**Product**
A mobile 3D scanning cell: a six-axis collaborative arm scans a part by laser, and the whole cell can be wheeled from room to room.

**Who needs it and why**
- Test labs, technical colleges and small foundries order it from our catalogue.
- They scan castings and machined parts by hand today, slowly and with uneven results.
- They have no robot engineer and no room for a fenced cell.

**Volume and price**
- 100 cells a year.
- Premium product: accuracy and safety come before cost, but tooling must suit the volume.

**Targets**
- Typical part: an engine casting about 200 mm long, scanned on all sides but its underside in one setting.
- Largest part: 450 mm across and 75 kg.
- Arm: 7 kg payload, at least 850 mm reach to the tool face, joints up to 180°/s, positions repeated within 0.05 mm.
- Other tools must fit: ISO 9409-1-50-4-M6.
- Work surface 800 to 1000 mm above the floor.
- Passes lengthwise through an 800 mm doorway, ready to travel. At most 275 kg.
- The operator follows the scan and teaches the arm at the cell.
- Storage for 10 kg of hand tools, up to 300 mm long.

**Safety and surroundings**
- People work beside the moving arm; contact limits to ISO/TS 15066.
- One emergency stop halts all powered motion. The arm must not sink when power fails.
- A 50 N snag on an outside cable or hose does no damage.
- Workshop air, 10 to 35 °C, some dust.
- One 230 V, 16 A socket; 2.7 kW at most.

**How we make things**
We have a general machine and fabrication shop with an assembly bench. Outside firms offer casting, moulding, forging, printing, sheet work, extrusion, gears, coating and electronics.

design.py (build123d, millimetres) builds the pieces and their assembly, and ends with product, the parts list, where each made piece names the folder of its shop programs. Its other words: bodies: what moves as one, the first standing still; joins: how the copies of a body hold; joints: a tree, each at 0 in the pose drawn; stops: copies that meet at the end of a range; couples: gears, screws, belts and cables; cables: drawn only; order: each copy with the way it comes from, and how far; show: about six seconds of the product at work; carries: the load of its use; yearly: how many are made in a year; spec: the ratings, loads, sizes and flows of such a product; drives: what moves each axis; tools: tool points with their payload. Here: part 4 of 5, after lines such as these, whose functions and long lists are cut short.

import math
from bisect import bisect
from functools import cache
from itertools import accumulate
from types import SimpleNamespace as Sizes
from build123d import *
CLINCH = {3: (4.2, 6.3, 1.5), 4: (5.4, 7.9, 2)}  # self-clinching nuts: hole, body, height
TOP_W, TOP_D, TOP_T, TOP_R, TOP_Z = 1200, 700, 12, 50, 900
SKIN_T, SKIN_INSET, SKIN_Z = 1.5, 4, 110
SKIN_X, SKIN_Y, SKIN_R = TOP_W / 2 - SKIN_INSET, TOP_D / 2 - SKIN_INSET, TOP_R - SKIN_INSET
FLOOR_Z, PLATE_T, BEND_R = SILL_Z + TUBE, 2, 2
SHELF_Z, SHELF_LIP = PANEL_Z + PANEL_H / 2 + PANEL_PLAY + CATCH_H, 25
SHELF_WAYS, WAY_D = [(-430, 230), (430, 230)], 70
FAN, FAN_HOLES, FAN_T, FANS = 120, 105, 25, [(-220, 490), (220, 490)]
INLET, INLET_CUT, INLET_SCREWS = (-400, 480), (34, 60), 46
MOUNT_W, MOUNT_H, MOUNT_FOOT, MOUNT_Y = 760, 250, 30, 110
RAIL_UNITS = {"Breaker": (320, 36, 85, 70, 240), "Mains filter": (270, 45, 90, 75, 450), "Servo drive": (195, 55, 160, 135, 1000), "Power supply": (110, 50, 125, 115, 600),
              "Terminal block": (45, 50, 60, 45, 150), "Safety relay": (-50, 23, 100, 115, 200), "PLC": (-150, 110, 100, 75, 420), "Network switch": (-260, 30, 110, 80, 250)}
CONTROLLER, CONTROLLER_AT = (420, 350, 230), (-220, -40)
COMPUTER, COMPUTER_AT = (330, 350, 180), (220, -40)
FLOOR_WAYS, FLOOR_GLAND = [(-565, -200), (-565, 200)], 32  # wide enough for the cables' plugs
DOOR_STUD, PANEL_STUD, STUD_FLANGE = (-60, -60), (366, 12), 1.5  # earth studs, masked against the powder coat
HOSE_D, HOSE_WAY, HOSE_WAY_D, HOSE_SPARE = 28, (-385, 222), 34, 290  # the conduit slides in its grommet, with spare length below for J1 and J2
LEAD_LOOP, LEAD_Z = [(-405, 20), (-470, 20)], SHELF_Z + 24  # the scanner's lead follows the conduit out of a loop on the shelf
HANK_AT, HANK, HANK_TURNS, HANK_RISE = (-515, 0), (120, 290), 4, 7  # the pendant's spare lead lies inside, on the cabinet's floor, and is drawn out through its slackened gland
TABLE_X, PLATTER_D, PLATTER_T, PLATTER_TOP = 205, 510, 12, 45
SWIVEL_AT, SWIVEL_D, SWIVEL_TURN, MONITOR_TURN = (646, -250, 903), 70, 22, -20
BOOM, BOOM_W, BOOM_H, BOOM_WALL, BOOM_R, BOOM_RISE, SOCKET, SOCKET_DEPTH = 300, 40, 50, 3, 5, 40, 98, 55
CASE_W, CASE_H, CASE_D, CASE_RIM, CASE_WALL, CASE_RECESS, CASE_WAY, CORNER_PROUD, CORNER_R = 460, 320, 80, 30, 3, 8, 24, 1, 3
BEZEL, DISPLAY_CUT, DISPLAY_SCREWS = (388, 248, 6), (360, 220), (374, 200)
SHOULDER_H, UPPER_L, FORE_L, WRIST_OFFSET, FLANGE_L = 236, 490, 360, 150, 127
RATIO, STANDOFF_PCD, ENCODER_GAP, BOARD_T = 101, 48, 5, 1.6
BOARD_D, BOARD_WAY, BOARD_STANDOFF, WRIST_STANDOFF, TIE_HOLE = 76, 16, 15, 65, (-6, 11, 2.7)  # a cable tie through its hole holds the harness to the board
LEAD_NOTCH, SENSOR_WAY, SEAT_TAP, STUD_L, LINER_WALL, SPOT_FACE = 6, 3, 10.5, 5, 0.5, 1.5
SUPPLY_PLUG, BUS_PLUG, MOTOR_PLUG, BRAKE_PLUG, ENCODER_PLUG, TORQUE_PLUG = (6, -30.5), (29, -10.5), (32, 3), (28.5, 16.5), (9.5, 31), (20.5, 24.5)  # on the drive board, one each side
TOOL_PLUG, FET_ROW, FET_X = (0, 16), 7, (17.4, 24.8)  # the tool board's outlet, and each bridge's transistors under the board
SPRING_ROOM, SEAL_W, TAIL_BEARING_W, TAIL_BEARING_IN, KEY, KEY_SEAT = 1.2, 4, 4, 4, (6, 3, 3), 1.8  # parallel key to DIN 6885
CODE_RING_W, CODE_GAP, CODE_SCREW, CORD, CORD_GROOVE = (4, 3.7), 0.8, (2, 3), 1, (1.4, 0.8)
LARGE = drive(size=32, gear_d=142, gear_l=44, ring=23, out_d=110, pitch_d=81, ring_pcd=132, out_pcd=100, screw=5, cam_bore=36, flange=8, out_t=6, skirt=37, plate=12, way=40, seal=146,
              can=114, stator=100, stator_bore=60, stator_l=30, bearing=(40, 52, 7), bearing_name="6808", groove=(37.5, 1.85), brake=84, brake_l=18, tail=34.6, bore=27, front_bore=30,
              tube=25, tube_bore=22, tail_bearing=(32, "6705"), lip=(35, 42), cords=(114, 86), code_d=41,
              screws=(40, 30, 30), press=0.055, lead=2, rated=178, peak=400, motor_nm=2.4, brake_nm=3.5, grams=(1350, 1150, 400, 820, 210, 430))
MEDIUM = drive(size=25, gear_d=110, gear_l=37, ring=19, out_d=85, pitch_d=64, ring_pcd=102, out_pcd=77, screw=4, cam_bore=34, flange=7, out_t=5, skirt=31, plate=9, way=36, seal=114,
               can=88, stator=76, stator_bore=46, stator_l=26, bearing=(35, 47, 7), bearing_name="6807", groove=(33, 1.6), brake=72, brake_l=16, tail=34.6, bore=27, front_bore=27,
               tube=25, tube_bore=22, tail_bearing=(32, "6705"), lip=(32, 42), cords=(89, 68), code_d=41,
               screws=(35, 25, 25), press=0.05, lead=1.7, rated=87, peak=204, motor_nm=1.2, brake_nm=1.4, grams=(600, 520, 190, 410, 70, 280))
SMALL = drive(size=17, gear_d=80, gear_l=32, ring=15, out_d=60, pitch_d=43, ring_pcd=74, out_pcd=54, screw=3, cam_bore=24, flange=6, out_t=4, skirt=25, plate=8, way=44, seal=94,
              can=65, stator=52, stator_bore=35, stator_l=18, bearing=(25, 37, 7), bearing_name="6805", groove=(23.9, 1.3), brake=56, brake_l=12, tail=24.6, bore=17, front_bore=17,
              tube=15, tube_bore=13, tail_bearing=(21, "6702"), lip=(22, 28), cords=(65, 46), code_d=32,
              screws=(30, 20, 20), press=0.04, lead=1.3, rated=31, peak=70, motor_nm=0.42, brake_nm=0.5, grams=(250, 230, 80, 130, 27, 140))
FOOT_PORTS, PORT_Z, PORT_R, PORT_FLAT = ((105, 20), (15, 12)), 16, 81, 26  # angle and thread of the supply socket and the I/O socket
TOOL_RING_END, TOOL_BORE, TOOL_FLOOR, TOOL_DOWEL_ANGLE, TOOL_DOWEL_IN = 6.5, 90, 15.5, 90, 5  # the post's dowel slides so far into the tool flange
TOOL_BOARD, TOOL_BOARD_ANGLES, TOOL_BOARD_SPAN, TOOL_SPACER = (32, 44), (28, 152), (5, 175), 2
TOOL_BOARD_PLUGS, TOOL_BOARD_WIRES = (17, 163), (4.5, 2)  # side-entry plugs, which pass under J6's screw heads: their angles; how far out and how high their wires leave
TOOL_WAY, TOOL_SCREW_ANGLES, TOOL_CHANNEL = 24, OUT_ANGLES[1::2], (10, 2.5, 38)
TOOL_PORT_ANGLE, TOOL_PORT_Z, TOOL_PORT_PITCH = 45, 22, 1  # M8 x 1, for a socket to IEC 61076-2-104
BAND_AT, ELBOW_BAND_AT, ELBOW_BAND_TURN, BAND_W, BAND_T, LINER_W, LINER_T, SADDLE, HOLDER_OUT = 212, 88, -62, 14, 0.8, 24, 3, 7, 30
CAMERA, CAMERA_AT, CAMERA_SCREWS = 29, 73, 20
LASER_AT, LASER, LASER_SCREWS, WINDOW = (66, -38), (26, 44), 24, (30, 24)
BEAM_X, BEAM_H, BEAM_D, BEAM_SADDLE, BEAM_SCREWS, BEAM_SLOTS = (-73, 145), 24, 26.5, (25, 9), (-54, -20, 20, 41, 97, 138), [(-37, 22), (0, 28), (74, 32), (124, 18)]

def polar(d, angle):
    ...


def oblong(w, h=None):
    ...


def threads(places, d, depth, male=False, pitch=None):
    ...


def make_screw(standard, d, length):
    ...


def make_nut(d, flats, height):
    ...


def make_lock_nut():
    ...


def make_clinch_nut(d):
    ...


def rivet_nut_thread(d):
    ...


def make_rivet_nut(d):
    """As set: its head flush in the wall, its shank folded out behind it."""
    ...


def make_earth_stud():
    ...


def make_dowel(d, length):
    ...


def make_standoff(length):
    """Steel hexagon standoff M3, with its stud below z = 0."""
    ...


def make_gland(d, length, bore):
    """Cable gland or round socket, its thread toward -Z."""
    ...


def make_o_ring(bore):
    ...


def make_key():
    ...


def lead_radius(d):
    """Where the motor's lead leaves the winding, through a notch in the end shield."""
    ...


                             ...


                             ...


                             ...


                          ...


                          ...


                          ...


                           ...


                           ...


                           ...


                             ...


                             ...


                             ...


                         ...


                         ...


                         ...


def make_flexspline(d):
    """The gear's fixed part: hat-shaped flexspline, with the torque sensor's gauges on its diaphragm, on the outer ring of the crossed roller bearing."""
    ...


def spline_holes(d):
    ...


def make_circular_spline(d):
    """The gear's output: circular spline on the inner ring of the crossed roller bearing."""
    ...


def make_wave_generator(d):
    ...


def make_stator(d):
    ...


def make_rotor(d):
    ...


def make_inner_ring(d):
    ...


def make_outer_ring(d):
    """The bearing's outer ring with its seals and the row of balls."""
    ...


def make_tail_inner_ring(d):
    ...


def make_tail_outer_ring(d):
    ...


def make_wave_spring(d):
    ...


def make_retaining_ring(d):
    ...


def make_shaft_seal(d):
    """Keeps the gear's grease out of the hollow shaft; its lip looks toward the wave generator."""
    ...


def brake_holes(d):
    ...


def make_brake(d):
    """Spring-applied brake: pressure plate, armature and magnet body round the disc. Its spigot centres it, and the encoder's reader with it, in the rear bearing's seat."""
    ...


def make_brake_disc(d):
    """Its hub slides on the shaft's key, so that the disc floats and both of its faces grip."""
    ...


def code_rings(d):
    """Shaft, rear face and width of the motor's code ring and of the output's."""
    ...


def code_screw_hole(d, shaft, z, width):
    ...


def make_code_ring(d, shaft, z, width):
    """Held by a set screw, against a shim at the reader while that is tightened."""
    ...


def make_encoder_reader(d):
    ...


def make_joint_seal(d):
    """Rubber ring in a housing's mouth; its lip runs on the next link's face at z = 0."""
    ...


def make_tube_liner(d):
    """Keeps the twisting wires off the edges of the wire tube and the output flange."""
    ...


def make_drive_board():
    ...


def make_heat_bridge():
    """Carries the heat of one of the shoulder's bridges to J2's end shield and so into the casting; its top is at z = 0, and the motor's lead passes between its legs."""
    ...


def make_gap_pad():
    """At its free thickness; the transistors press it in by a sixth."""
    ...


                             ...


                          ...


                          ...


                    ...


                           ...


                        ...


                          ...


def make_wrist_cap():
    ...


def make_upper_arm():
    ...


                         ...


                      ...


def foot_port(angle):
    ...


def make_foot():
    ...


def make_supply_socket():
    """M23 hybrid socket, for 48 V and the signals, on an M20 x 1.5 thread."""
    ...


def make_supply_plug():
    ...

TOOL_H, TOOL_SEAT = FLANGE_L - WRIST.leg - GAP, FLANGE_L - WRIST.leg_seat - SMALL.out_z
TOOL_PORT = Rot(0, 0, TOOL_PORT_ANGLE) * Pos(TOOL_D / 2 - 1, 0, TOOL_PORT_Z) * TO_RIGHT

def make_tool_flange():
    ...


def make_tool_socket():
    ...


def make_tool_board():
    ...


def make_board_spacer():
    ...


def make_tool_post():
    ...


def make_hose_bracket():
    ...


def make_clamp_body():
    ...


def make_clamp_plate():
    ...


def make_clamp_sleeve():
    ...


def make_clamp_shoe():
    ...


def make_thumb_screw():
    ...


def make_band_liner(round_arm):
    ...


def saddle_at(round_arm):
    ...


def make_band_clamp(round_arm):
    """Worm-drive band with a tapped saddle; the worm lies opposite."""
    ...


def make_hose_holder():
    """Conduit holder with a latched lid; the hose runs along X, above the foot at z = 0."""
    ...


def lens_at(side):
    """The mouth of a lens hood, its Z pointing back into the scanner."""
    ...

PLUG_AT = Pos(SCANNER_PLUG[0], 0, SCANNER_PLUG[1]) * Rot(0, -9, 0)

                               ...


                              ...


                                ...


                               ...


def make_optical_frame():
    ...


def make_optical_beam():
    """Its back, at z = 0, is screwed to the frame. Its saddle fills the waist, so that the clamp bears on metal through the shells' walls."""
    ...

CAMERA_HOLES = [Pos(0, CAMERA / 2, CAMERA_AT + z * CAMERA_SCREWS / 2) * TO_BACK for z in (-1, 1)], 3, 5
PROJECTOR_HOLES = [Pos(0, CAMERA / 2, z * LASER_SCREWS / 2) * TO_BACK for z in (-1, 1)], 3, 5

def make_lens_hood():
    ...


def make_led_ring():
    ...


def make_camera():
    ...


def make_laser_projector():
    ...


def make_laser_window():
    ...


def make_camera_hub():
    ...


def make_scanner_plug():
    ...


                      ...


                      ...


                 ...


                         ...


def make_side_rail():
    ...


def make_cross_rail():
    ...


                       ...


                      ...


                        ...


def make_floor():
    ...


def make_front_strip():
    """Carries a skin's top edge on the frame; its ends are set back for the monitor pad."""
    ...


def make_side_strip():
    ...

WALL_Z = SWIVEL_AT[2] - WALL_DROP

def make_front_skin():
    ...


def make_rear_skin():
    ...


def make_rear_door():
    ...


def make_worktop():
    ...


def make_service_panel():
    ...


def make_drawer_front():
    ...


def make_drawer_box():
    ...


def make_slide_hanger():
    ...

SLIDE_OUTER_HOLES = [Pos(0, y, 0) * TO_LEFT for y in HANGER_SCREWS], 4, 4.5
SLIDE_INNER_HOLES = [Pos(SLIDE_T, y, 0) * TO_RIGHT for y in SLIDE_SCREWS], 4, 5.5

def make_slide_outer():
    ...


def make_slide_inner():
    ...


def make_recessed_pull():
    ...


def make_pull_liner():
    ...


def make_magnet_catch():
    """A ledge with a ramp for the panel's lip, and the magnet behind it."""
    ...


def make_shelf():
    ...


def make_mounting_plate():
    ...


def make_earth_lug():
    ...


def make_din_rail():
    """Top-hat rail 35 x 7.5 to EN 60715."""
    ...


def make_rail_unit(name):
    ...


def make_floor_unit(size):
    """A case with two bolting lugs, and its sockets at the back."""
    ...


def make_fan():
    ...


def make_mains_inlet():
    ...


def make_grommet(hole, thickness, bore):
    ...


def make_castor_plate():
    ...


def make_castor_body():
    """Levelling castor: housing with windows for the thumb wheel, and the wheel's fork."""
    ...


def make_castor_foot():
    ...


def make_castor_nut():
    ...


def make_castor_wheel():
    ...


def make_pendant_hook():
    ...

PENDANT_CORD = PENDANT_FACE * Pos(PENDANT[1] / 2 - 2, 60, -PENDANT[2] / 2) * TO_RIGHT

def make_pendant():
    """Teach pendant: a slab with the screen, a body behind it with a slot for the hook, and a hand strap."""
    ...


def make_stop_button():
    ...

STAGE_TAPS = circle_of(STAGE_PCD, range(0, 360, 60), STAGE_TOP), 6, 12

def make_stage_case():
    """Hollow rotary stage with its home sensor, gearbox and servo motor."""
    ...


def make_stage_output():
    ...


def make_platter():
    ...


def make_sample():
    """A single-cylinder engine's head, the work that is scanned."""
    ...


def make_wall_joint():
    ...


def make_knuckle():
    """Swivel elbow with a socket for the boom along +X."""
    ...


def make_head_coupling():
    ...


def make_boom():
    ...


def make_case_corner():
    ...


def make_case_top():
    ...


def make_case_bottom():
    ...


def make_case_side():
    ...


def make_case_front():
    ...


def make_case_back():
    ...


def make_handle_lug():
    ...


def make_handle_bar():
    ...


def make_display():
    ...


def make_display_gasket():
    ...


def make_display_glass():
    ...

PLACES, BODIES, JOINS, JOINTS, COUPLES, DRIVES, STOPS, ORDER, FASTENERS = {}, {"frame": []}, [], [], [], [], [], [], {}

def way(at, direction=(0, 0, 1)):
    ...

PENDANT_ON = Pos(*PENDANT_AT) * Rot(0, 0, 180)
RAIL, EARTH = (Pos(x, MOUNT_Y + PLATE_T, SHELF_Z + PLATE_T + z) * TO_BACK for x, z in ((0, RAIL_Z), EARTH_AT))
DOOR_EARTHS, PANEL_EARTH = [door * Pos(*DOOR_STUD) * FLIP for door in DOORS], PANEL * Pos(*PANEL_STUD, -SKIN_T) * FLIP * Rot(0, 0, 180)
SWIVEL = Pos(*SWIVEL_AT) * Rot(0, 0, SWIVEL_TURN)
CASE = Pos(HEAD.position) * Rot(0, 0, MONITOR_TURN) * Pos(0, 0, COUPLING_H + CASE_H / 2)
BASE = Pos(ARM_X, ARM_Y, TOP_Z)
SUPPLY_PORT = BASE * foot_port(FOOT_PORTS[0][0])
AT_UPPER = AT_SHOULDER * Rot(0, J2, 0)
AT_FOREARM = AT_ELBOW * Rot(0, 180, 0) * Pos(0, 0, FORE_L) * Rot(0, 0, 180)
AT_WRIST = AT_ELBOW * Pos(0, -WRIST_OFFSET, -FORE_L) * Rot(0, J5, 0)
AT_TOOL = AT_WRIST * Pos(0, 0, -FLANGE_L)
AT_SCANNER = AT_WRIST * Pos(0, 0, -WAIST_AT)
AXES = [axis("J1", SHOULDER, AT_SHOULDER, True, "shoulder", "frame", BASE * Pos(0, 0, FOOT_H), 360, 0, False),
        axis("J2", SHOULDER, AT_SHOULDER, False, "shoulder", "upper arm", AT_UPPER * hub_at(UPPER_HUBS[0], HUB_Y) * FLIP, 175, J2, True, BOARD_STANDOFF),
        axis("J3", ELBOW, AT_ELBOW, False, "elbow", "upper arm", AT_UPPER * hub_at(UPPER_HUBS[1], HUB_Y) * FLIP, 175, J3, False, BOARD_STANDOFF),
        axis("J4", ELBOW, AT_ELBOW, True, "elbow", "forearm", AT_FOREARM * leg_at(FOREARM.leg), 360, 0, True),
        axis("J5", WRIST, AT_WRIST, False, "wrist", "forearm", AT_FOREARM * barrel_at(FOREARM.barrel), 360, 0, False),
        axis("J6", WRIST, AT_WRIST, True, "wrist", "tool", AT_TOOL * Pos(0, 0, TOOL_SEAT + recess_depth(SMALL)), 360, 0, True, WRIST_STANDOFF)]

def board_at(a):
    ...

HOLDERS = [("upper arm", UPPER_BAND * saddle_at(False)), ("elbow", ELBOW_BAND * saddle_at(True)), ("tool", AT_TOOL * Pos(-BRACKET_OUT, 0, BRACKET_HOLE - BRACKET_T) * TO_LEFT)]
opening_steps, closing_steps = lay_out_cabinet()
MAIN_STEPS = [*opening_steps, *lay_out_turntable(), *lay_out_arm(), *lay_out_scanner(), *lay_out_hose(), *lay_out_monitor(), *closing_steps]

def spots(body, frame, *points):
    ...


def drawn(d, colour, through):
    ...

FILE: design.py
def laid(d, corners, colour="black"):
    """A cable laid straight from corner to corner, with a bend of 3.6 diameters' radius in each."""
    ways = [(b - a).normalized() for (_, a), (_, b) in zip(corners, corners[1:])]
    through = [(*corners[0], ways[0])]
    for (body, corner), into, out in zip(corners[1:], ways, ways[1:]):
        half = math.radians(into.get_angle(out)) / 2
        reach, sag = 3.6 * d * math.tan(half), 3.6 * d * (1 / math.cos(half) - 1)
        middle = [(body, corner + (out - into).normalized() * sag, into + out)] if half > 0.4 else []
        through += [(body, corner - into * reach, into), *middle, (body, corner + out * reach, out)] if reach > 0.5 else [(body, corner, into + out)]
    return drawn(d, colour, [*through, (*corners[-1], ways[-1])])


def cores(count, d, corners, colour="black"):
    """Two or three wires that run side by side."""
    return [laid(d, [(body, at + (Vector(shift) - Vector(1, 1, 1) / 3) * 0.75 * d) for body, at in corners], colour) for shift in ((1, 0, 0), (0, 0, 1), (0, 1, 0))[:count]]


def harness(d, first, corners, last, signals=("blue", "yellow")):
    """Two power wires, with the CAN pair and the two stop lines beside them; first and last give the ends of power and signals."""
    beside = first[1] + [(body, at + Vector(-1, 2, -1) * 0.4 * d) for body, at in corners] + last[1]
    return cores(2, d, first[0] + corners + last[0]) + [core for k, colour in enumerate(signals) for core in cores(2, 1, [(body, at + Vector(0.6, 0.6, 0.6) * k) for body, at in beside], colour)]


def draped(points, first, last):
    """A smooth run through free points, from one heading to another."""
    ways = [(b - a).normalized() for (_, a), (_, b) in zip(points, points[1:])]
    return [(*p, heading) for p, heading in zip(points, [Vector(first), *(a + b for a, b in zip(ways, ways[1:])), Vector(last)])]


def arm_cables():
    """The harness from board to board through the hollow shafts, and each cartridge's motor, brake, encoder and torque sensor leads."""
    j1, j2, j3, j4, j5, j6 = AXES
    board = lambda a, *points: spots(a.housing, board_at(a), *points)
    shaft = lambda a, x=0: spots(a.housing, a.seat, (x, 0, a.d.reader_z + 12)) + spots(a.link, a.seat, (x, 0, a.d.gear_z - 10))
    supply, onward, outlet = (-SUPPLY_PLUG[0], SUPPLY_PLUG[1], 15), (*SUPPLY_PLUG, 15), board(j6, (*TOOL_PLUG, 8), (0, 2, 8), (0, 2, -50))
    upper, tool = lambda *points: spots("upper arm", AT_UPPER, *points), lambda *points: spots("tool", AT_TOOL, *points)
    bus_in, bus_on = ((side * BUS_PLUG[0], BUS_PLUG[1], 10) for side in (-1, 1))
    channel, mouth, over_board = TOOL_SEAT - TOOL_CHANNEL[1] / 2, TOOL_BOARD_WIRES[0], TOOL_FLOOR + TOOL_SPACER + BOARD_T + TOOL_BOARD_WIRES[1]
    tool_supply, tool_outlet = (AT_TOOL * Rot(0, 0, 180 + a) * Pos(sum(TOOL_BOARD) / 2, 0, over_board) for a in TOOL_BOARD_PLUGS)
    cables = [*harness(2.6, [[], []], spots("frame", SUPPLY_PORT, (0, 0, -10)) + spots("frame", BASE, (0, 0, PORT_Z)) + shaft(j1)[::-1] + board(j2, (0, -52, -34.6)),
                       [board(j2, (-5, -52, 18), supply), board(j2, (-27, -42, 10), bus_in)]),
              *cores(2, 1.4, spots("frame", BASE * foot_port(FOOT_PORTS[1][0]), (0, 0, 0), (0, 0, -35)) + spots("frame", SUPPLY_PORT, (0, -3, -35), (0, -3, -10))),
              *harness(2.2, [board(j2, onward, (0, 0, 18)), board(j2, bus_on, (2, 0, 10))],
                       shaft(j2) + upper((0, 150, 0), (0, 150, 80), (22, 160, 190), (-22, 145, 330), (0, 143, 420), (0, 143, UPPER_L)) + shaft(j3)[::-1], [board(j3, (0, 0, 18), supply), board(j3, (-2, 0, 10), bus_in)]),
              *harness(2.2, [board(j3, (*SUPPLY_PLUG, 13), (4, -53, 13)), board(j3, bus_on, (26, -34, 10), (8, -50, 7))],
                       board(j3, (0, -53, -22.6)) + shaft(j4) + spots("forearm", AT_FOREARM, (0, 0, -150), (22, 0, -95), (0, -20, -40), (0, -20, 0)) + shaft(j5)[::-1] + spots("wrist", AT_WRIST, (1.8, -4.8, 0)),
                       [board(j6, (-1.8, -4.5, -14), (-1.8, -4.5, 18), supply), board(j6, (-1, -1, -14), (-1, -1, 10), bus_in)]),
              *[laid(1, [(body, at + Vector(0, aside, 0)) for body, at in outlet + shaft(j6, 1) + tool((1, 0, channel), *[(-TOOL_CHANNEL[2] - aside, 0, z) for z in (channel, over_board)])]
                     + spots("tool", tool_supply, (aside, -mouth, 0)), colour) for aside, colour in zip((-1.8, -0.6, 0.6, 1.8), ("black", "black", "blue", "blue"))],
              *cores(2, 1.2, spots("tool", tool_outlet, (0, mouth, 0), (0, 2 * mouth, 0)) + tool(*[(*polar(72, a), TOOL_PORT_Z) for a in (25, TOOL_PORT_ANGLE)]) + spots("tool", AT_TOOL * TOOL_PORT, (0, 0, -6)))]
    for a, carrier, side in ((j1, j2, 1), (j2, j2, -1), (j3, j3, -1), (j4, j3, 1), (j5, j6, 1), (j6, j6, -1)):
        d, seat = a.d, lambda *points: spots(a.housing, a.seat, *points)
        motor, brake, encoder, torque = ((side * x, y, z) for (x, y), z in ((MOTOR_PLUG, 11), (BRAKE_PLUG, 7), (ENCODER_PLUG, 7), (TORQUE_PLUG, 7)))
        round_edge = lambda plug, z: [(*polar(BOARD_D + 5, math.degrees(math.atan2(plug[1], plug[0]))), height) for height in (z, plug[2])]
        brake_angle, encoder_angle = (10, -10) if a in (j1, j4) else (45, 65)
        starts = [seat((lead_radius(d) - 1, 0, d.can_z + 2), (d.can / 2 - 1, 0, d.shield_z)), seat((*polar(d.brake - 5, brake_angle), d.brake_z), (*polar(d.brake - 5, brake_angle), d.brake_z - 7)),
                  seat((*polar(d.code_d + 8, encoder_angle), d.reader_z + 0.8), (*polar(d.code_d + 24, encoder_angle), d.reader_z + 0.8)), seat((d.shield_pcd / 2, 0, d.flange), (d.shield_pcd / 2, 0, d.brake_z))]
        if carrier is j6:
            hole = [(side * x, y) for x, y in ((5, 0), (4.2, 3.6), (1.8, 5.4), (4, -3.5))]
            runs = [[(side * 31.5, 0, -42), (*hole[0], -16), (*hole[0], 11)], [(*hole[1], -20), (*hole[1], 8)], [(*hole[2], -13), (*hole[2], 8)], [(side * 27, -4, -40), (*hole[3], -18), (*hole[3], 9)]]
        elif a is carrier:
            out = -max(d.can / 2 - 7, BOARD_D / 2 + 4)
            runs = [[(out, MOTOR_PLUG[1], -20), (out, MOTOR_PLUG[1], 11)], round_edge(brake, -4), round_edge(encoder, -6), [(-d.shield_pcd / 2, 0, -3), (-39, 12, 9)]]
        else:
            runs = [[(d.can / 2 + 3, -54, -28), (36, -30, -7), (41, -8, 11)], [(34, -42, -11.5), *round_edge(brake, -11.5)], [(30, -40, -11.5), (29, 12, -11.5), *round_edge(encoder, -11.5)],
                    [(32, -41, -11.5), (31, 10, -11.5), *round_edge(torque, -11.5)]]
        for (count, size, colour), start, run, plug in zip(((3, d.lead, "orange"), (2, 1, "red"), (2, 1.2, "grey")), starts, runs, (motor, brake, encoder)):
            cables += cores(count, size, start + board(carrier, *run, plug), colour)
        cables.append(laid(1.6, starts[3] + board(carrier, *runs[3], torque), "white"))
    return cables


def scanner_cables():
    inside, front = lambda *points: spots("tool", AT_SCANNER, *points), CAMERA / 2 - BEAM_D - 4
    leads = [spots("tool", AT_SCANNER * PLUG_AT, (0, 0, -7)) + inside((-118, 0, 31), (-118, 10.9, 31)), inside((-106, 6.5, 29), (-106, -8, 29), (-100, -8, 10)),
             inside((-98, 6.5, 29), (-98, front, 29), (-76, front, 8), (142, front, 8), (160, -10, 3)),
             inside((-92, 6.5, 26), (-92, front, 26), (-74, front, -8), (LASER_AT[0], front, -8), (LASER_AT[0], front - 3, LASER_AT[1] + 10), (LASER_AT[0], -CAMERA / 2, LASER_AT[1]))]
    lights = [spots("tool", AT_SCANNER * lens_at(side), (x, -16.4, 8.5), (x, -15.5, 22), (x, -15.5, 50), (x, -13, CAMERA_AT - 15)) for side in (-1, 1) for x in (-0.6, 0.6)]
    return [core for lead in leads for core in cores(2, 2, lead)] + [laid(1, lead, "red") for lead in lights]


def hose():
    """The scanner's conduit, with a loop at the elbow and one at the wrist, and the lead from its end to the scanner."""
    ends = [spots(body, at, (-15 * turn, 0, HOLDER_OUT), (15 * turn, 0, HOLDER_OUT)) for (body, at), turn in zip(HOLDERS, (1, -1, -1))]
    free = [[("shoulder", (-430, 228, 1025)), ("upper arm", (-469, 238, 1150)), ("upper arm", (-432, 243, 1250))],
            [("upper arm", (-360, 230, 1466)), ("upper arm", (-373, 185, 1523)), ("elbow", (-391, 73, 1549)), ("elbow", (-355, 11, 1551)), ("elbow", (-234, -33, 1549))],
            [("forearm", (-59, -51, 1613)), ("forearm", (-41, -159, 1611)), ("wrist", (-28, -238, 1662)), ("wrist", (-2, -263, 1772)), ("wrist", (22, -189, 1820)), ("tool", (11, -110, 1773)), ("tool", (-3, -103, 1672))]]
    through = [(body, at, Vector(0, 0, 1)) for body, at in spots("frame", Pos(*HOSE_WAY, TOP_Z), (0, 0, -HOSE_SPARE), (0, 0, 5))]
    for points, (near, far) in zip(free, ends):
        through += [*draped([through[-1][:2], *[(body, Vector(p)) for body, p in points], near], through[-1][2], far[1] - near[1])[1:], (*far, far[1] - near[1])]
    plug = AT_SCANNER * PLUG_AT
    return [drawn(HOSE_D, "black", through), drawn(7, "black", draped([through[-1][:2], *spots("tool", plug, (0, 0, 34))], through[-1][2], way(plug, (0, 0, -1))))]

def cabinet_cables():
    fixed, low, high = lambda *points: spots("frame", Location(), *points), SHELF_Z + 30, SHELF_Z + 265

    def terminal(name, z, row=0):
        """From a rail unit's upper or lower terminals to the level z."""
        x, _, height, depth, _ = RAIL_UNITS[name]
        y, middle = MOUNT_Y + PLATE_T + (0.35 + 0.25 * row) * depth, RAIL.position.Z
        return fixed((x, y, middle + math.copysign(height / 2, z - middle)), (x, y, z))

    def socket(unit, k, y):
        """From behind, into a socket of the controller (-1) or the computer (1)."""
        size, at = (CONTROLLER, CONTROLLER_AT) if unit < 0 else (COMPUTER, COMPUTER_AT)
        x, z = at[0] + 60 * k, FLOOR_Z + PLATE_T + size[2] / 2
        return fixed((x, y, z), (x, at[1] + size[1] / 2 + 10, z))

    def down(side, k, top, bottom):
        """Through one of the shelf's ways, as the kth of six cables side by side."""
        x, y = Vector(SHELF_WAYS[side > 0]).add(Vector(polar(40, 60 * k))).to_tuple()[:2]
        return fixed((x, y, top), (x, y, bottom))

    link = lambda a, row_a, b, row_b, z: terminal(a, z, row_a) + terminal(b, z, row_b)[::-1]
    mains = [("Breaker", 0, "Mains filter", 0, high - 30), ("Mains filter", 0, "Terminal block", -0.8, low), ("Terminal block", 0, "Servo drive", -0.5, high - 12), ("Terminal block", 1, "Power supply", 0, high - 30)]
    control = [("Power supply", -0.5, "Safety relay", -0.5, low + 14), ("Safety relay", -0.5, "PLC", 0, high - 35), ("PLC", 0, "Network switch", 0, low + 20), ("Safety relay", 1, "Servo drive", 0.5, high),
               ("PLC", 1, "Network switch", 0, high - 35), ("PLC", 1, "Servo drive", 0, low + 8)]
    cables = [core for ends in mains for core in cores(3, 2.8, link(*ends), "brown")] + [laid(4, link(*ends), "grey") for ends in control]
    block_x, lug = RAIL_UNITS["Terminal block"][0], lambda at: spots("frame", at, (16, 0, STUD_FLANGE + 2.2), (45, 0, 12))
    cables += [laid(3, spots("frame", EARTH, (16, 0, STUD_FLANGE + 2.2), (block_x - 10, 0, 10)) + spots("frame", RAIL, (block_x - 10, -30, 14)), "yellow"),
               laid(3, lug(DOOR_EARTHS[1]) + fixed((-60, 320, 300), (-400, 260, 400)) + down(-1, 3, low + 48, 450)[::-1] + fixed((-380, 250, low + 48), (block_x - 22, 150, low + 48)) + spots("frame", RAIL, (block_x - 22, 30, 26)), "yellow"),
               laid(3, lug(DOOR_EARTHS[0]) + fixed((-10, 290, low + 10), (block_x - 15, 230, low + 40), (block_x - 15, 138, low + 40)) + spots("frame", RAIL, (block_x - 15, 30, 26)), "yellow"),
               laid(3, lug(PANEL_EARTH) + fixed((290, -280, 400), (400, -150, 440)) + down(1, 5, low - 6, 480)[::-1] + fixed((block_x + 15, 138, low - 6)) + spots("frame", RAIL, (block_x + 15, 30, 26)), "yellow"),
               laid(7, fixed((-INLET[0], SKIN_Y - 35, INLET[1])) + down(1, 0, low, INLET[1])[::-1] + terminal("Breaker", low)[::-1]),
               laid(7, terminal("Terminal block", low - 12, 1) + down(-1, 0, low - 12, 330) + socket(-1, 0, 260)), laid(7, terminal("Terminal block", low + 24, 0.2) + down(1, 3, low + 16, 330) + socket(1, 2, 220)),
               laid(5, terminal("Safety relay", low + 4, 1) + down(-1, 1, low + 4, 370) + socket(-1, 1, 250), "yellow"), laid(5, terminal("Network switch", low + 30, 1) + down(-1, 5, low + 30, 410) + socket(-1, 2, 210), "green"),
               laid(5, terminal("Network switch", high + 12, 1) + down(1, 2, high + 12, 400) + socket(1, -2, 240), "green"),
               laid(7, terminal("Servo drive", high + 8, 1.3) + fixed((TABLE_X, 75, high + 8), (TABLE_X, 75, TOP_Z - 185), (TABLE_X, 42, TOP_Z - 185)), "orange"),
               laid(7, fixed((*HOSE_WAY, TOP_Z - HOSE_SPARE), (*HOSE_WAY, LEAD_Z), *[(*p, LEAD_Z) for p in LEAD_LOOP]) + down(-1, 2, LEAD_Z, 450) + socket(1, -1, 296))]
    for side, (x, z) in zip((-1, 1), FANS):
        cables.append(laid(4, terminal("Power supply", low - 20, 1.2 + side / 4) + down(side, 4, low - 20, z + 20) + fixed((x + side * FAN, SKIN_Y - 14, z + 20), (x + side * FAN / 2, SKIN_Y - 14, z + 20)), "red"))
    wall_way = SWIVEL_AT[1] + 8
    cables.append(laid(6, socket(1, 0, 270)[::-1] + down(1, 1, 780, 350)[::-1] + fixed((550, 180, 820), (550, wall_way, WALL_Z), (SWIVEL_AT[0], wall_way, WALL_Z), (SWIVEL_AT[0], wall_way - 4, SWIVEL_AT[2] - 5))
                       + spots("boom", SWIVEL, (0, 0, BOOM_RISE), (BOOM, 0, BOOM_RISE)) + spots("monitor", CASE, (0, 0, -CASE_H / 2), (0, 0, 2 - DISPLAY_CUT[1] / 2))))
    front, rear = FLOOR_WAYS
    outside = draped(spots("frame", PENDANT_ON * PENDANT_CORD, (0, 0, 16)) + fixed((-637, -184, 200), (-617, -240, 135), (-611, -272, 78), (-594, -252, 46), (-571, -211, 64), (*front, SKIN_Z)), (0, 0, -1), (0, 0, 1))
    pendant = drawn(6, "black", outside)
    loop = [oblong(*HANK)[k] for k in (2, 3, 1, 0)] * HANK_TURNS
    hank = [(HANK_AT[0] + x, HANK_AT[1] + y, FLOOR_Z + PLATE_T + HANK_RISE * (0.5 + (len(loop) - 1 - k) / 4)) for k, (x, y) in enumerate(loop)]
    pendant["through"] += laid(6, fixed((*front, SKIN_Z), (*front, 200), *hank, (-470, 190, 230)) + socket(-1, -1, 200))["through"][1:]
    return cables + [pendant, laid(8, spots("frame", SUPPLY_PORT, (0, 0, 66), (0, 0, 98)) + fixed((-505, 262, 930), (-585, 262, 920), (-620, 262, 888), (-603, 262, 760), (-603, 255, 150), (-625, 250, 50), (*rear, 50), (*rear, 270))
                                   + socket(-1, -2, 220))]


# Supply rails
#   230 V 12 A: 16 A inlet with isolator, breaker C16 with 30 mA earth leakage trip, filter, terminal block; from there, in three cores of 1.5 mm2, to the controller, the computer, the servo drive and the 24 V supply.
#     Earth goes from the terminal block to a bare stud on the carcass, on each rear door and on the service panel (yellow). The stage is earthed in its cable; arm, scanner, pendant and display have 48 V at most.
#   48 V, 20 A and 31 A at peak: the controller, through its two contactors, which the safety relay holds in; in 2.5 mm2 by the supply cable and the foot's socket to the shoulder's board.
#     Each board passes it on through a 15 A fuse, in 1.5 mm2, beside the CAN pair (blue); the tool board's 0.14 mm2 has a 1 A fuse on the wrist's board.
#   48 V brake feed and 48 V gate feed, each fused at 2 A (yellow pair): the controller's two safe outputs, one for each channel of the safety relay. Neither is joined to the motors' rail in the arm.
#   24 V 10 A: the rail supply, for the safety relay, PLC, network switch and both fans (red leads). The display and the scanner take their 24 V from the computer, in their data cables.
#   12 V 1 A and 3.3 V 0.6 A: made on each drive board from the gate feed. 24 V 0.5 A: made on the tool board.
# Motors (orange leads), brakes (red), dual encoders (grey) and the gears' torque sensors (white): J1 and J2 on the shoulder's drive board, J3 and J4 on the elbow's, J5 and J6 on the wrist's.
#   At 0.17 N m per ampere and 0.78 through the gear, rated and peak torque take 13 and 30 A on J1 and J2, 7 and 15 A on J3, 2.3 and 5.2 A on the rest. Plugs and leads bear these.
#   A shoulder bridge loses 4 W at rated torque, which its gap pad and heat bridge, 4 K/W, take to the casting. J3's loses 1.3 W and the others 0.3 W, into their boards. Each bridge has a thermistor.
# Turntable: its motor, brake, encoder and home sensor go to the servo drive in one orange cable; the PLC commands the drive. Tool socket: the tool board. Foot socket: two service wires in the supply cable.
# Scanner: cameras, ring lights and laser on its hub, which the lead in the conduit joins to the computer.
# Stop button and enabling switch: the pendant's cable to the controller, the yellow cable to the safety relay. That opens the contactors, the brake feed, the gate feed and the servo drive's safe torque off:
#   the brakes fall in and the bridges stop, whatever a moving motor feeds back and whatever the boards' controllers do.
CABLES = arm_cables() + scanner_cables() + hose() + cabinet_cables()


def copies(name, piece):
    return [place * piece for place in PLACES[name]]


if __name__ == "__main__":
    assembly = Compound(children=[
        *copies("Sill rail", make_sill_rail()),  # Sill rail
        *copies("Long rail", make_long_rail()),  # Long rail
        *copies("Castor pad", make_castor_pad()),  # Castor pad
        *copies("Post", make_post()),  # Post
        *copies("Floor", make_floor()),  # Floor
        *copies("Shelf", make_shelf()),  # Shelf
        *copies("Mounting plate", make_mounting_plate()),  # Mounting plate
        *copies("Side rail", make_side_rail()),  # Side rail
        *copies("Cross rail", make_cross_rail()),  # Cross rail
        *copies("Arm plate", make_arm_plate()),  # Arm plate
        *copies("Slide hanger", make_slide_hanger()),  # Slide hanger
        *copies("Monitor stub", make_monitor_stub()),  # Monitor stub
        *copies("Monitor pad", make_monitor_pad()),  # Monitor pad
        *copies("Front strip", make_front_strip()),  # Front strip
        *copies("Side strip", make_side_strip()),  # Side strip
        *copies("Front skin", make_front_skin()),  # Front skin
        *copies("Rear skin", make_rear_skin()),  # Rear skin
        *copies("Pendant hook", make_pendant_hook()),  # Pendant hook
        *copies("Clinch nut M4", make_clinch_nut(4)),  # Clinch nut M4
        *copies("Clinch nut M3", make_clinch_nut(3)),  # Clinch nut M3
        *copies("Rivet nut M6", make_rivet_nut(6)),  # Rivet nut M6
        *copies("Castor plate", make_castor_plate()),  # Castor plate
        *copies("Castor body", make_castor_body()),  # Castor body
        *copies("Castor foot", make_castor_foot()),  # Castor foot
        *copies("Castor nut", make_castor_nut()),  # Castor nut
        *copies("Castor wheel", make_castor_wheel()),  # Castor wheel
        *copies("Shelf grommet", make_grommet(WAY_D, PLATE_T, WAY_D - 8)),  # Shelf grommet
        *copies("Cable gland", make_gland(FLOOR_GLAND, 30, 8.2)),  # Cable gland
        *copies("Gland nut", make_nut(FLOOR_GLAND, 41, 6)),  # Gland nut
        *copies("Fan", make_fan()),  # Fan
        *copies("Mains inlet", make_mains_inlet()),  # Mains inlet
        *copies("Arm controller", make_floor_unit(CONTROLLER)),  # Arm controller
        *copies("Computer", make_floor_unit(COMPUTER)),  # Computer
        *copies("DIN rail", make_din_rail()),  # DIN rail
        *copies("Breaker", make_rail_unit("Breaker")),  # Breaker
        *copies("Mains filter", make_rail_unit("Mains filter")),  # Mains filter
        *copies("Servo drive", make_rail_unit("Servo drive")),  # Servo drive
        *copies("Power supply", make_rail_unit("Power supply")),  # Power supply
        *copies("Terminal block", make_rail_unit("Terminal block")),  # Terminal block
        *copies("Safety relay", make_rail_unit("Safety relay")),  # Safety relay
        *copies("PLC", make_rail_unit("PLC")),  # PLC
        *copies("Network switch", make_rail_unit("Network switch")),  # Network switch
        *copies("Earth lug", make_earth_lug()),  # Earth lug
        *copies("Lock nut M5", make_lock_nut()),  # Lock nut M5
        *copies("Magnet catch", make_magnet_catch()),  # Magnet catch
        *copies("Drawer box", make_drawer_box()),  # Drawer box
        *copies("Drawer front", make_drawer_front()),  # Drawer front
        *copies("Recessed pull", make_recessed_pull()),  # Recessed pull
        *copies("Pull liner", make_pull_liner()),  # Pull liner
        *copies("Slide outer", make_slide_outer()),  # Slide outer
        *copies("Slide inner", make_slide_inner()),  # Slide inner
        *copies("Service panel", make_service_panel()),  # Service panel
        *copies("Earth stud", make_earth_stud()),  # Earth stud
        *copies("Rear door", make_rear_door()),  # Rear door
        *copies("Worktop", make_worktop()),  # Worktop
        *copies("Hose grommet", make_grommet(HOSE_WAY_D, TOP_T, HOSE_D + 1)),  # Hose grommet
        *copies("Pendant", make_pendant()),  # Pendant
        *copies("Stop button", make_stop_button()),  # Stop button
        *copies("Stage case", make_stage_case()),  # Stage case
        *copies("Stage output", make_stage_output()),  # Stage output
        *copies("Platter", make_platter()),  # Platter
        *copies("Cylinder head", make_sample()),  # Cylinder head
        *copies("Shoulder housing", make_shoulder_housing()),  # Shoulder housing
        *copies("Elbow housing", make_elbow_housing()),  # Elbow housing
        *copies("Wrist housing", make_wrist_housing()),  # Wrist housing
        *copies("Foot socket", make_gland(12, 24, 6.5)),  # Foot socket
        *copies("Supply socket", make_supply_socket()),  # Supply socket
        *copies("Supply plug", make_supply_plug()),  # Supply plug
        *copies("Key", make_key()),  # Key
        *copies("Heat bridge", make_heat_bridge()),  # Heat bridge
        *copies("Gap pad", make_gap_pad()),  # Gap pad
        *copies("Motor housing 32", make_motor_housing_32()),  # Motor housing 32
        *copies("Stator 32", make_stator(LARGE)),  # Stator 32
        *copies("Rotor shaft 32", make_rotor_shaft_32()),  # Rotor shaft 32
        *copies("Rotor 32", make_rotor(LARGE)),  # Rotor 32
        *copies("Bearing outer ring 32", make_outer_ring(LARGE)),  # Bearing outer ring 32
        *copies("Bearing inner ring 32", make_inner_ring(LARGE)),  # Bearing inner ring 32
        *copies("End shield 32", make_end_shield_32()),  # End shield 32
        *copies("Brake 32", make_brake(LARGE)),  # Brake 32
        *copies("Brake disc 32", make_brake_disc(LARGE)),  # Brake disc 32
        *copies("Wave generator 32", make_wave_generator(LARGE)),  # Wave generator 32
        *copies("Flexspline 32", make_flexspline(LARGE)),  # Flexspline 32
        *copies("Circular spline 32", make_circular_spline(LARGE)),  # Circular spline 32
        *copies("Output flange 32", make_output_flange_32()),  # Output flange 32
        *copies("Wire tube 32", make_wire_tube_32()),  # Wire tube 32
        *copies("Tube liner 32", make_tube_liner(LARGE)),  # Tube liner 32
        *copies("Motor code ring 32", make_code_ring(LARGE, *code_rings(LARGE)[0])),  # Motor code ring 32
        *copies("Output code ring 32", make_code_ring(LARGE, *code_rings(LARGE)[1])),  # Output code ring 32
        *copies("Tail bearing outer ring 32", make_tail_outer_ring(LARGE)),  # Tail bearing outer ring 32
        *copies("Tail bearing inner ring 32", make_tail_inner_ring(LARGE)),  # Tail bearing inner ring 32
        *copies("Retaining ring 32", make_retaining_ring(LARGE)),  # Retaining ring 32
        *copies("Shaft seal 32", make_shaft_seal(LARGE)),  # Shaft seal 32
        *copies("Housing O-ring 32", make_o_ring(LARGE.cords[0])),  # Housing O-ring 32
        *copies("Output O-ring 32", make_o_ring(LARGE.cords[1])),  # Output O-ring 32
        *copies("Wave spring 32", make_wave_spring(LARGE)),  # Wave spring 32
        *copies("Standoff 5", make_standoff(5)),  # Standoff 5
        *copies("Encoder reader 32", make_encoder_reader(LARGE)),  # Encoder reader 32
        *copies("Joint seal 32", make_joint_seal(LARGE)),  # Joint seal 32
        *copies("Standoff 15", make_standoff(15)),  # Standoff 15
        *copies("Foot", make_foot()),  # Foot
        *copies("Upper arm", make_upper_arm()),  # Upper arm
        *copies("Motor housing 25", make_motor_housing_25()),  # Motor housing 25
        *copies("Stator 25", make_stator(MEDIUM)),  # Stator 25
        *copies("Rotor shaft 25", make_rotor_shaft_25()),  # Rotor shaft 25
        *copies("Rotor 25", make_rotor(MEDIUM)),  # Rotor 25
        *copies("Bearing outer ring 25", make_outer_ring(MEDIUM)),  # Bearing outer ring 25
        *copies("Bearing inner ring 25", make_inner_ring(MEDIUM)),  # Bearing inner ring 25
        *copies("End shield 25", make_end_shield_25()),  # End shield 25
        *copies("Brake 25", make_brake(MEDIUM)),  # Brake 25
        *copies("Brake disc 25", make_brake_disc(MEDIUM)),  # Brake disc 25
        *copies("Wave generator 25", make_wave_generator(MEDIUM)),  # Wave generator 25
        *copies("Flexspline 25", make_flexspline(MEDIUM)),  # Flexspline 25
        *copies("Circular spline 25", make_circular_spline(MEDIUM)),  # Circular spline 25
        *copies("Output flange 25", make_output_flange_25()),  # Output flange 25
        *copies("Wire tube 25", make_wire_tube_25()),  # Wire tube 25
        *copies("Tube liner 25", make_tube_liner(MEDIUM)),  # Tube liner 25
        *copies("Motor code ring 25", make_code_ring(MEDIUM, *code_rings(MEDIUM)[0])),  # Motor code ring 25
        *copies("Output code ring 25", make_code_ring(MEDIUM, *code_rings(MEDIUM)[1])),  # Output code ring 25
        *copies("Tail bearing outer ring 25", make_tail_outer_ring(MEDIUM)),  # Tail bearing outer ring 25
        *copies("Tail bearing inner ring 25", make_tail_inner_ring(MEDIUM)),  # Tail bearing inner ring 25
        *copies("Retaining ring 25", make_retaining_ring(MEDIUM)),  # Retaining ring 25
        *copies("Shaft seal 25", make_shaft_seal(MEDIUM)),  # Shaft seal 25
        *copies("Housing O-ring 25", make_o_ring(MEDIUM.cords[0])),  # Housing O-ring 25
        *copies("Output O-ring 25", make_o_ring(MEDIUM.cords[1])),  # Output O-ring 25
        *copies("Wave spring 25", make_wave_spring(MEDIUM)),  # Wave spring 25
        *copies("Encoder reader 25", make_encoder_reader(MEDIUM)),  # Encoder reader 25
        *copies("Joint seal 25", make_joint_seal(MEDIUM)),  # Joint seal 25
        *copies("Motor housing 17", make_motor_housing_17()),  # Motor housing 17
        *copies("Stator 17", make_stator(SMALL)),  # Stator 17
        *copies("Rotor shaft 17", make_rotor_shaft_17()),  # Rotor shaft 17
        *copies("Rotor 17", make_rotor(SMALL)),  # Rotor 17
        *copies("Bearing outer ring 17", make_outer_ring(SMALL)),  # Bearing outer ring 17
        *copies("Bearing inner ring 17", make_inner_ring(SMALL)),  # Bearing inner ring 17
        *copies("End shield 17", make_end_shield_17()),  # End shield 17
        *copies("Brake 17", make_brake(SMALL)),  # Brake 17
        *copies("Brake disc 17", make_brake_disc(SMALL)),  # Brake disc 17
        *copies("Wave generator 17", make_wave_generator(SMALL)),  # Wave generator 17
        *copies("Flexspline 17", make_flexspline(SMALL)),  # Flexspline 17
        *copies("Circular spline 17", make_circular_spline(SMALL)),  # Circular spline 17
        *copies("Output flange 17", make_output_flange_17()),  # Output flange 17
        *copies("Wire tube 17", make_wire_tube_17()),  # Wire tube 17
        *copies("Tube liner 17", make_tube_liner(SMALL)),  # Tube liner 17
        *copies("Motor code ring 17", make_code_ring(SMALL, *code_rings(SMALL)[0])),  # Motor code ring 17
        *copies("Output code ring 17", make_code_ring(SMALL, *code_rings(SMALL)[1])),  # Output code ring 17
        *copies("Tail bearing outer ring 17", make_tail_outer_ring(SMALL)),  # Tail bearing outer ring 17
        *copies("Tail bearing inner ring 17", make_tail_inner_ring(SMALL)),  # Tail bearing inner ring 17
        *copies("Retaining ring 17", make_retaining_ring(SMALL)),  # Retaining ring 17
        *copies("Shaft seal 17", make_shaft_seal(SMALL)),  # Shaft seal 17
        *copies("Housing O-ring 17", make_o_ring(SMALL.cords[0])),  # Housing O-ring 17
        *copies("Output O-ring 17", make_o_ring(SMALL.cords[1])),  # Output O-ring 17
        *copies("Wave spring 17", make_wave_spring(SMALL)),  # Wave spring 17
        *copies("Encoder reader 17", make_encoder_reader(SMALL)),  # Encoder reader 17
        *copies("Joint seal 17", make_joint_seal(SMALL)),  # Joint seal 17
        *copies("Forearm", make_forearm()),  # Forearm
        *copies("Standoff 65", make_standoff(65)),  # Standoff 65
        *copies("Tool flange", make_tool_flange()),  # Tool flange
        *copies("Board spacer", make_board_spacer()),  # Board spacer
        *copies("Tool board", make_tool_board()),  # Tool board
        *copies("Tool socket", make_tool_socket()),  # Tool socket
        *copies("Drive board", make_drive_board()),  # Drive board
        *copies("Shoulder cover", make_shoulder_cover()),  # Shoulder cover
        *copies("Elbow cover", make_elbow_cover()),  # Elbow cover
        *copies("Forearm cover", make_forearm_cover()),  # Forearm cover
        *copies("Wrist cap", make_wrist_cap()),  # Wrist cap
        *copies("Shoulder lid", make_shoulder_lid()),  # Shoulder lid
        *copies("Elbow lid", make_elbow_lid()),  # Elbow lid
        *copies("Optical frame", make_optical_frame()),  # Optical frame
        *copies("Optical beam", make_optical_beam()),  # Optical beam
        *copies("Camera", make_camera()),  # Camera
        *copies("Laser projector", make_laser_projector()),  # Laser projector
        *copies("Scanner left front", make_scanner_left_front()),  # Scanner left front
        *copies("Scanner right front", make_scanner_right_front()),  # Scanner right front
        *copies("Scanner left back", make_scanner_left_back()),  # Scanner left back
        *copies("Scanner right back", make_scanner_right_back()),  # Scanner right back
        *copies("Scanner plug", make_scanner_plug()),  # Scanner plug
        *copies("Laser window", make_laser_window()),  # Laser window
        *copies("Camera hub", make_camera_hub()),  # Camera hub
        *copies("Lens hood", make_lens_hood()),  # Lens hood
        *copies("LED ring", make_led_ring()),  # LED ring
        *copies("Clamp sleeve", make_clamp_sleeve()),  # Clamp sleeve
        *copies("Clamp shoe", make_clamp_shoe()),  # Clamp shoe
        *copies("Hose bracket", make_hose_bracket()),  # Hose bracket
        *copies("Tool post", make_tool_post()),  # Tool post
        *copies("Clamp body", make_clamp_body()),  # Clamp body
        *copies("Clamp plate", make_clamp_plate()),  # Clamp plate
        *copies("Thumb screw", make_thumb_screw()),  # Thumb screw
        *copies("Upper arm liner", make_band_liner(False)),  # Upper arm liner
        *copies("Upper arm band", make_band_clamp(False)),  # Upper arm band
        *copies("Elbow liner", make_band_liner(True)),  # Elbow liner
        *copies("Elbow band", make_band_clamp(True)),  # Elbow band
        *copies("Hose holder", make_hose_holder()),  # Hose holder
        *copies("Wall joint", make_wall_joint()),  # Wall joint
        *copies("Wall knuckle", make_knuckle()),  # Wall knuckle
        *copies("Boom", make_boom()),  # Boom
        *copies("Head knuckle", make_knuckle()),  # Head knuckle
        *copies("Head coupling", make_head_coupling()),  # Head coupling
        *copies("Case bottom", make_case_bottom()),  # Case bottom
        *copies("Case top", make_case_top()),  # Case top
        *copies("Case side", make_case_side()),  # Case side
        *copies("Case corner", make_case_corner()),  # Case corner
        *copies("Case front", make_case_front()),  # Case front
        *copies("Handle lug", make_handle_lug()),  # Handle lug
        *copies("Handle bar", make_handle_bar()),  # Handle bar
        *copies("Rivet nut M4", make_rivet_nut(4)),  # Rivet nut M4
        *copies("Case grommet", make_grommet(CASE_WAY, CASE_WALL, 14)),  # Case grommet
        *copies("Display", make_display()),  # Display
        *copies("Display gasket", make_display_gasket()),  # Display gasket
        *copies("Display glass", make_display_glass()),  # Display glass
        *copies("Case back", make_case_back()),  # Case back
        *copies("Button screw M3x5", make_screw("ISO7380", 3, 5)),  # Button screw M3x5
        *copies("Button screw M3x6", make_screw("ISO7380", 3, 6)),  # Button screw M3x6
        *copies("Button screw M3x8", make_screw("ISO7380", 3, 8)),  # Button screw M3x8
        *copies("Button screw M4x10", make_screw("ISO7380", 4, 10)),  # Button screw M4x10
        *copies("Button screw M4x16", make_screw("ISO7380", 4, 16)),  # Button screw M4x16
        *copies("Button screw M4x6", make_screw("ISO7380", 4, 6)),  # Button screw M4x6
        *copies("Button screw M4x8", make_screw("ISO7380", 4, 8)),  # Button screw M4x8
        *copies("Button screw M6x20", make_screw("ISO7380", 6, 20)),  # Button screw M6x20
        *copies("Cap screw M3x12", make_screw("ISO4762", 3, 12)),  # Cap screw M3x12
        *copies("Cap screw M3x16", make_screw("ISO4762", 3, 16)),  # Cap screw M3x16
        *copies("Cap screw M3x20", make_screw("ISO4762", 3, 20)),  # Cap screw M3x20
        *copies("Cap screw M3x30", make_screw("ISO4762", 3, 30)),  # Cap screw M3x30
        *copies("Cap screw M3x35", make_screw("ISO4762", 3, 35)),  # Cap screw M3x35
        *copies("Cap screw M3x6", make_screw("ISO4762", 3, 6)),  # Cap screw M3x6
        *copies("Cap screw M3x8", make_screw("ISO4762", 3, 8)),  # Cap screw M3x8
        *copies("Cap screw M4x25", make_screw("ISO4762", 4, 25)),  # Cap screw M4x25
        *copies("Cap screw M4x35", make_screw("ISO4762", 4, 35)),  # Cap screw M4x35
        *copies("Cap screw M5x10", make_screw("ISO4762", 5, 10)),  # Cap screw M5x10
        *copies("Cap screw M5x12", make_screw("ISO4762", 5, 12)),  # Cap screw M5x12
        *copies("Cap screw M5x16", make_screw("ISO4762", 5, 16)),  # Cap screw M5x16
        *copies("Cap screw M5x30", make_screw("ISO4762", 5, 30)),  # Cap screw M5x30
        *copies("Cap screw M5x40", make_screw("ISO4762", 5, 40)),  # Cap screw M5x40
        *copies("Cap screw M6x20", make_screw("ISO4762", 6, 20)),  # Cap screw M6x20
        *copies("Cap screw M6x25", make_screw("ISO4762", 6, 25)),  # Cap screw M6x25
        *copies("Cap screw M8x35", make_screw("ISO4762", 8, 35)),  # Cap screw M8x35
        *copies("Countersunk screw M6x20", make_screw("ISO10642", 6, 20)),  # Countersunk screw M6x20
        *copies("Countersunk screw M6x30", make_screw("ISO10642", 6, 30)),  # Countersunk screw M6x30
        *copies("Dowel 3x10", make_dowel(3, 10)),  # Dowel 3x10
        *copies("Dowel 3x12", make_dowel(3, 12)),  # Dowel 3x12
        *copies("Dowel 4x16", make_dowel(4, 16)),  # Dowel 4x16
        *copies("Dowel 5x20", make_dowel(5, 20)),  # Dowel 5x20
        *copies("Dowel 6x16", make_dowel(6, 16)),  # Dowel 6x16
        *copies("Dowel 8x20", make_dowel(8, 20)),  # Dowel 8x20
        *copies("Hexagon bolt M6x16", make_screw("ISO4017", 6, 16)),  # Hexagon bolt M6x16
        *copies("Set screw M2x3", make_screw("ISO4026", 2, 3)),  # Set screw M2x3
        *copies("Set screw M6x16", make_screw("ISO4026", 6, 16)),  # Set screw M6x16
        *copies("Tapping screw 2.9x16", make_screw("TAPPING", 2.9, 16)),  # Tapping screw 2.9x16
    ])


def made(material, finish, *names):
    return {name: {"folder": name.lower().replace(" ", "_"), "material": material, "finish": finish} for name in names}


def bought(name, finish, material, grams, *holes, **more):
    return {"bought": name, "finish": finish, "material": material, "grams": grams, **({"threads": [t for h in holes for t in threads(*h)]} if holes else {}), **more}


def drive_pieces(d):
    gear, motor = f"strain wave gear reducer, hollow, size {d.size}, 100:1, with crossed roller bearing, lip seal and two-channel torque sensor", f"frameless servo motor {d.stator} mm, 48 V, {d.motor_nm} N m"
    brake, tail = f"spring-applied brake 48 V, {d.brake_nm} N m, with spigot and keyed hub", f"ball bearing {d.tail_bearing[1]}-2RS"
    code_ring = lambda ring, grams: bought(f"magnetic encoder ring {ring[0]} x {d.code_d}, 20 bit, on a set-screw hub", "blackened steel", "steel", grams, code_screw_hole(d, *ring))
    bearing, ring_grams = ("BEARING 6805" if d is SMALL else f"ball bearing {d.bearing_name}-2RS"), d.bearing[0] * 0.4
    fixed, output, cam, stator, rotor, brake_grams = d.grams
    pieces = {"Flexspline": bought(gear, "steel", "steel", fixed), "Circular spline": bought(gear, "steel", "steel", output, spline_holes(d)), "Wave generator": bought(gear, "steel", "steel", cam),
              "Stator": bought(motor, "copper", "steel", stator), "Rotor": bought(motor, "blackened steel", "steel", rotor),
              "Brake": bought(brake, "blackened steel", "steel", brake_grams, brake_holes(d)), "Brake disc": bought(brake, "steel", "steel", round(brake_grams / 10)),
              "Bearing inner ring": bought(bearing, "steel", "steel", ring_grams), "Bearing outer ring": bought(bearing, "steel", "steel", ring_grams),
              "Wave spring": bought(f"wave spring washer for bearing {d.bearing_name}, 2.5 high when free", "steel", "spring steel", 1),
              "Encoder reader": bought(f"encoder read board {d.code_d} mm, two-sided, 3.3 V", "green plastic", "FR4", 6),
              "Motor code ring": code_ring(code_rings(d)[0], 11), "Output code ring": code_ring(code_rings(d)[1], 20),
              "Tail bearing inner ring": bought(tail, "steel", "steel", d.tube * 0.08), "Tail bearing outer ring": bought(tail, "steel", "steel", d.tube / 6),
              "Retaining ring": bought(f"spiral retaining ring for a {d.bearing[0]} shaft, DIN 471 groove", "blackened steel", "spring steel", d.size // 8, flexible=True),
              "Shaft seal": bought(f"radial lip seal G {d.lip[0]} x {d.lip[1]} x {SEAL_W}", "black rubber", "rubber NBR", 3),
              **{f"{name} O-ring": {"bought": f"ORING {bore}x{CORD}", "material": "rubber NBR"} for name, bore in zip(("Housing", "Output"), d.cords)},
              "Joint seal": bought(f"axial lip seal {d.seal} mm, greased", "dark grey rubber", "rubber NBR", 3),
              "Tube liner": bought(f"nylon tube {d.tube_bore} x {LINER_WALL}, cut to length", "white plastic", "PA12", d.size // 8)}
    return {**{f"{name} {d.size}": piece for name, piece in pieces.items()}, **made(ALUMINIUM, "aluminium", *[f"{name} {d.size}" for name in ("Motor housing", "End shield", "Output flange")]),
            **made("alloy steel 42CrMo4", "blackened steel", f"Rotor shaft {d.size}"), **made("stainless steel 304", "stainless steel", f"Wire tube {d.size}")}


ALUMINIUM, BLACK, SILVER = "aluminium 6061-T6", "#1c1c1e paint", "#d0d3d6 paint"
CASTOR, SLIDE, PULL = "levelling castor GD-60F, 250 kg", "ball-bearing drawer slide 45 x 250, with 25 N hold-in detent", "recessed pull handle 113 x 53"
STAGE_UNIT = "servo rotary stage actuator 50:1 with crossed roller bearing, home sensor and 400 W servo motor with brake"
WALL_UNIT, HEAD_UNIT = "support arm wall joint, friction torque hinge 15 N m", "support arm elbow coupling, friction torque hinge 10 N m"
PENDANT_UNIT, DISPLAY_UNIT = "teach pendant 24 V with enabling switch and two-channel emergency stop", "touch display 15 inch, 24 V 20 W"
RAIL_NAMES = {"Breaker": "two-pole circuit breaker C16 with 30 mA RCD, 230 V, DIN rail clip", "Mains filter": "mains filter 230 V 16 A, DIN rail clip", "Servo drive": "servo drive 230 V 400 W with safe torque off, DIN rail clip",
              "Power supply": "power supply 230 V to 24 V 240 W, DIN rail clip", "Terminal block": "terminal block with earth terminals, DIN rail clip",
              "Safety relay": "two-channel safety relay 24 V, DIN rail clip", "PLC": "PLC 24 V, DIN rail clip", "Network switch": "Ethernet switch 24 V, DIN rail clip"}
product = {
    "name": "Cobot 3D scanning cell",
    "yearly": 100,
    "pieces": {
        **made("mild steel S235", BLACK, "Sill rail", "Long rail", "Side rail", "Cross rail", "Post", "Monitor stub", "Castor pad", "Arm plate", "Monitor pad", "Boom", "Drawer front"),
        **made("structural steel S355", BLACK, "Slide hanger", "Pendant hook"), **made("structural steel S355", "blackened steel", "Clamp shoe"),
        # Sheet is drawn with square edges: all of it is deburred and its edges are rounded before it is folded
        **made("steel DC01", BLACK, "Floor", "Front strip", "Side strip", "Shelf", "Mounting plate", "Front skin", "Rear skin", "Rear door", "Service panel", "Drawer box"),
        **made(ALUMINIUM, "#3a3b40 paint", "Worktop", "Platter"),

        **made(ALUMINIUM, BLACK, "Case top", "Case bottom", "Case side", "Case corner", "Handle lug", "Handle bar", "Tool post", "Clamp body", "Clamp plate", "Lens hood"),
        **made("aluminium 5052-H32", BLACK, "Case front", "Case back"),
        **made("aluminium A356", SILVER, "Shoulder housing", "Upper arm", "Elbow housing", "Forearm", "Wrist housing"),
        **made("PA12", SILVER, "Shoulder cover", "Elbow cover", "Forearm cover", "Wrist cap", "Shoulder lid", "Elbow lid"),
        **made(ALUMINIUM, SILVER, "Foot"), **made(ALUMINIUM, "aluminium", "Tool flange", "Optical frame", "Optical beam", "Heat bridge"), **made("stainless steel 304", "stainless steel", "Hose bracket"),
        **made("PA12", "white paint", "Scanner left front", "Scanner left back", "Scanner right front", "Scanner right back"),
        **made("FR4", "green plastic", "Drive board", "Tool board"),
        **drive_pieces(LARGE), **drive_pieces(MEDIUM), **drive_pieces(SMALL), **FASTENERS,
        **{f"Standoff {n}": {**bought(f"hexagon standoff M3 x {n}, male-female", "zinc steel", "steel", round(n / 7, 1)), "threads": threads([Pos()], 3, STUD_L, True) + threads([Pos(0, 0, n)], 3, min(n - 0.5, 6))}
           for n in (ENCODER_GAP, BOARD_STANDOFF, WRIST_STANDOFF)},
        "Lock nut M5": {"bought": "ISO7040 M5"}, **{f"Clinch nut M{d}": {"bought": f"CLINCH M{d}"} for d in CLINCH},
        "Rivet nut M4": bought("countersunk rivet nut M4, knurled", "aluminium", "aluminium", 0.6, rivet_nut_thread(4), set=True),
        "Rivet nut M6": bought("countersunk rivet nut M6, knurled", "zinc steel", "steel", 4, rivet_nut_thread(6), set=True),
        "Earth stud": bought("flanged earthing weld stud M5 x 12", "copper", "steel", 3, ([Pos(0, 0, 12)], 5, 12 - STUD_FLANGE, True)),
        "Board spacer": bought("nylon spacer 3.2 x 6 x 2", "white plastic", "PA6", 0.1),
        "Key": bought("parallel key DIN 6885 A 3 x 3 x 6", "steel", "steel", 0.4), "Gap pad": bought("self-adhesive thermal gap pad 15 x 20 x 3, 5 W/m K", "grey rubber", "silicone", 3),
        "Cable gland": bought("split cable gland M32 x 1.5 for cables with plugs, with its insert", "black plastic", "PC", 30, ([Pos()], FLOOR_GLAND, 8, True)),
        "Gland nut": bought("split gland lock nut M32 x 1.5", "black plastic", "PC", 6, ([Pos(0, 0, 6)], FLOOR_GLAND, 6)),
        "Supply socket": bought("M23 hybrid panel socket, 30 A, M20 x 1.5, with its leads", "nickel", "brass", 55, ([Pos()], 20, 10, True), ([Pos(0, 0, 22)], 23, 14, True, 1)),
        "Supply plug": bought("M23 hybrid cable plug, 30 A, with its coupling nut", "nickel", "zinc", 110, ([Pos(0, 0, 22)], 23, 12, False, 1)),
        "Foot socket": bought("M12 panel socket, 8 pins", "nickel", "brass", 14, ([Pos()], 12, 8, True)),
        "Tool socket": bought("M8 panel socket, 8 pins, M8 x 1", "nickel", "brass", 5, ([Pos()], 8, 6, True, TOOL_PORT_PITCH)),
        "Camera": bought("machine vision camera 29 mm with 12 mm lens, USB 3, 5 V 2 W", "black plastic", "aluminium", 110, CAMERA_HOLES),
        "Laser projector": bought("blue laser cross-line projector 450 nm, class 2M, 5 V", "black plastic", "aluminium", 70, PROJECTOR_HOLES),
        "LED ring": bought("LED ring light 50 mm, 5 V 1 W", "white plastic", "FR4", 5), "Laser window": bought("glass window 30 x 24 x 1.2", "clear", "glass", 2),
        "Camera hub": bought("USB 3 camera hub and trigger board, 24 V", "green plastic", "FR4", 10), "Scanner plug": bought("push-pull connector 12 mm with bend relief", "black plastic", "brass", 25),
        "Clamp sleeve": bought("self-adhesive rubber strip 40 x 2.5", "black rubber", "rubber NBR", 25),
        "Thumb screw": bought("thumb screw M6 x 13", "black plastic", "steel", 8, ([Pos()], 6, 13, True)),
        **{name + " liner": bought("rubber band liner 24 x 3", "black rubber", "rubber EPDM", 30) for name in ("Upper arm", "Elbow")},
        **{name + " band": bought("worm-drive band clamp 14 mm with M5 saddle", "chrome", "stainless steel", 55, ([saddle_at(round_arm)], 5, SADDLE), flexible=True) for name, round_arm in (("Upper arm", False), ("Elbow", True))},
        "Hose holder": bought("conduit holder NW23 with latched lid", "black plastic", "PA6", 28),
        "Stage case": bought(STAGE_UNIT, "black paint", "aluminium", 5200), "Stage output": bought(STAGE_UNIT, "blackened steel", "steel", 1800, STAGE_TAPS),
        "Cylinder head": bought("sample cylinder head casting", "aluminium", "aluminium", 2600, prop=True),
        "Castor plate": bought(CASTOR, "zinc steel", "steel", 300), "Castor body": bought(CASTOR, "#e6e3cf paint", "aluminium", 350), "Castor foot": bought(CASTOR, "black rubber", "steel", 280), "Castor nut": bought(CASTOR, "#b3201c plastic", "PA6", 60),
        "Castor wheel": bought(CASTOR, "#8d8f86 plastic", "PA6", 70),
        "Slide outer": bought(SLIDE, "zinc steel", "steel", 170, SLIDE_OUTER_HOLES), "Slide inner": bought(SLIDE, "zinc steel", "steel", 110, SLIDE_INNER_HOLES),
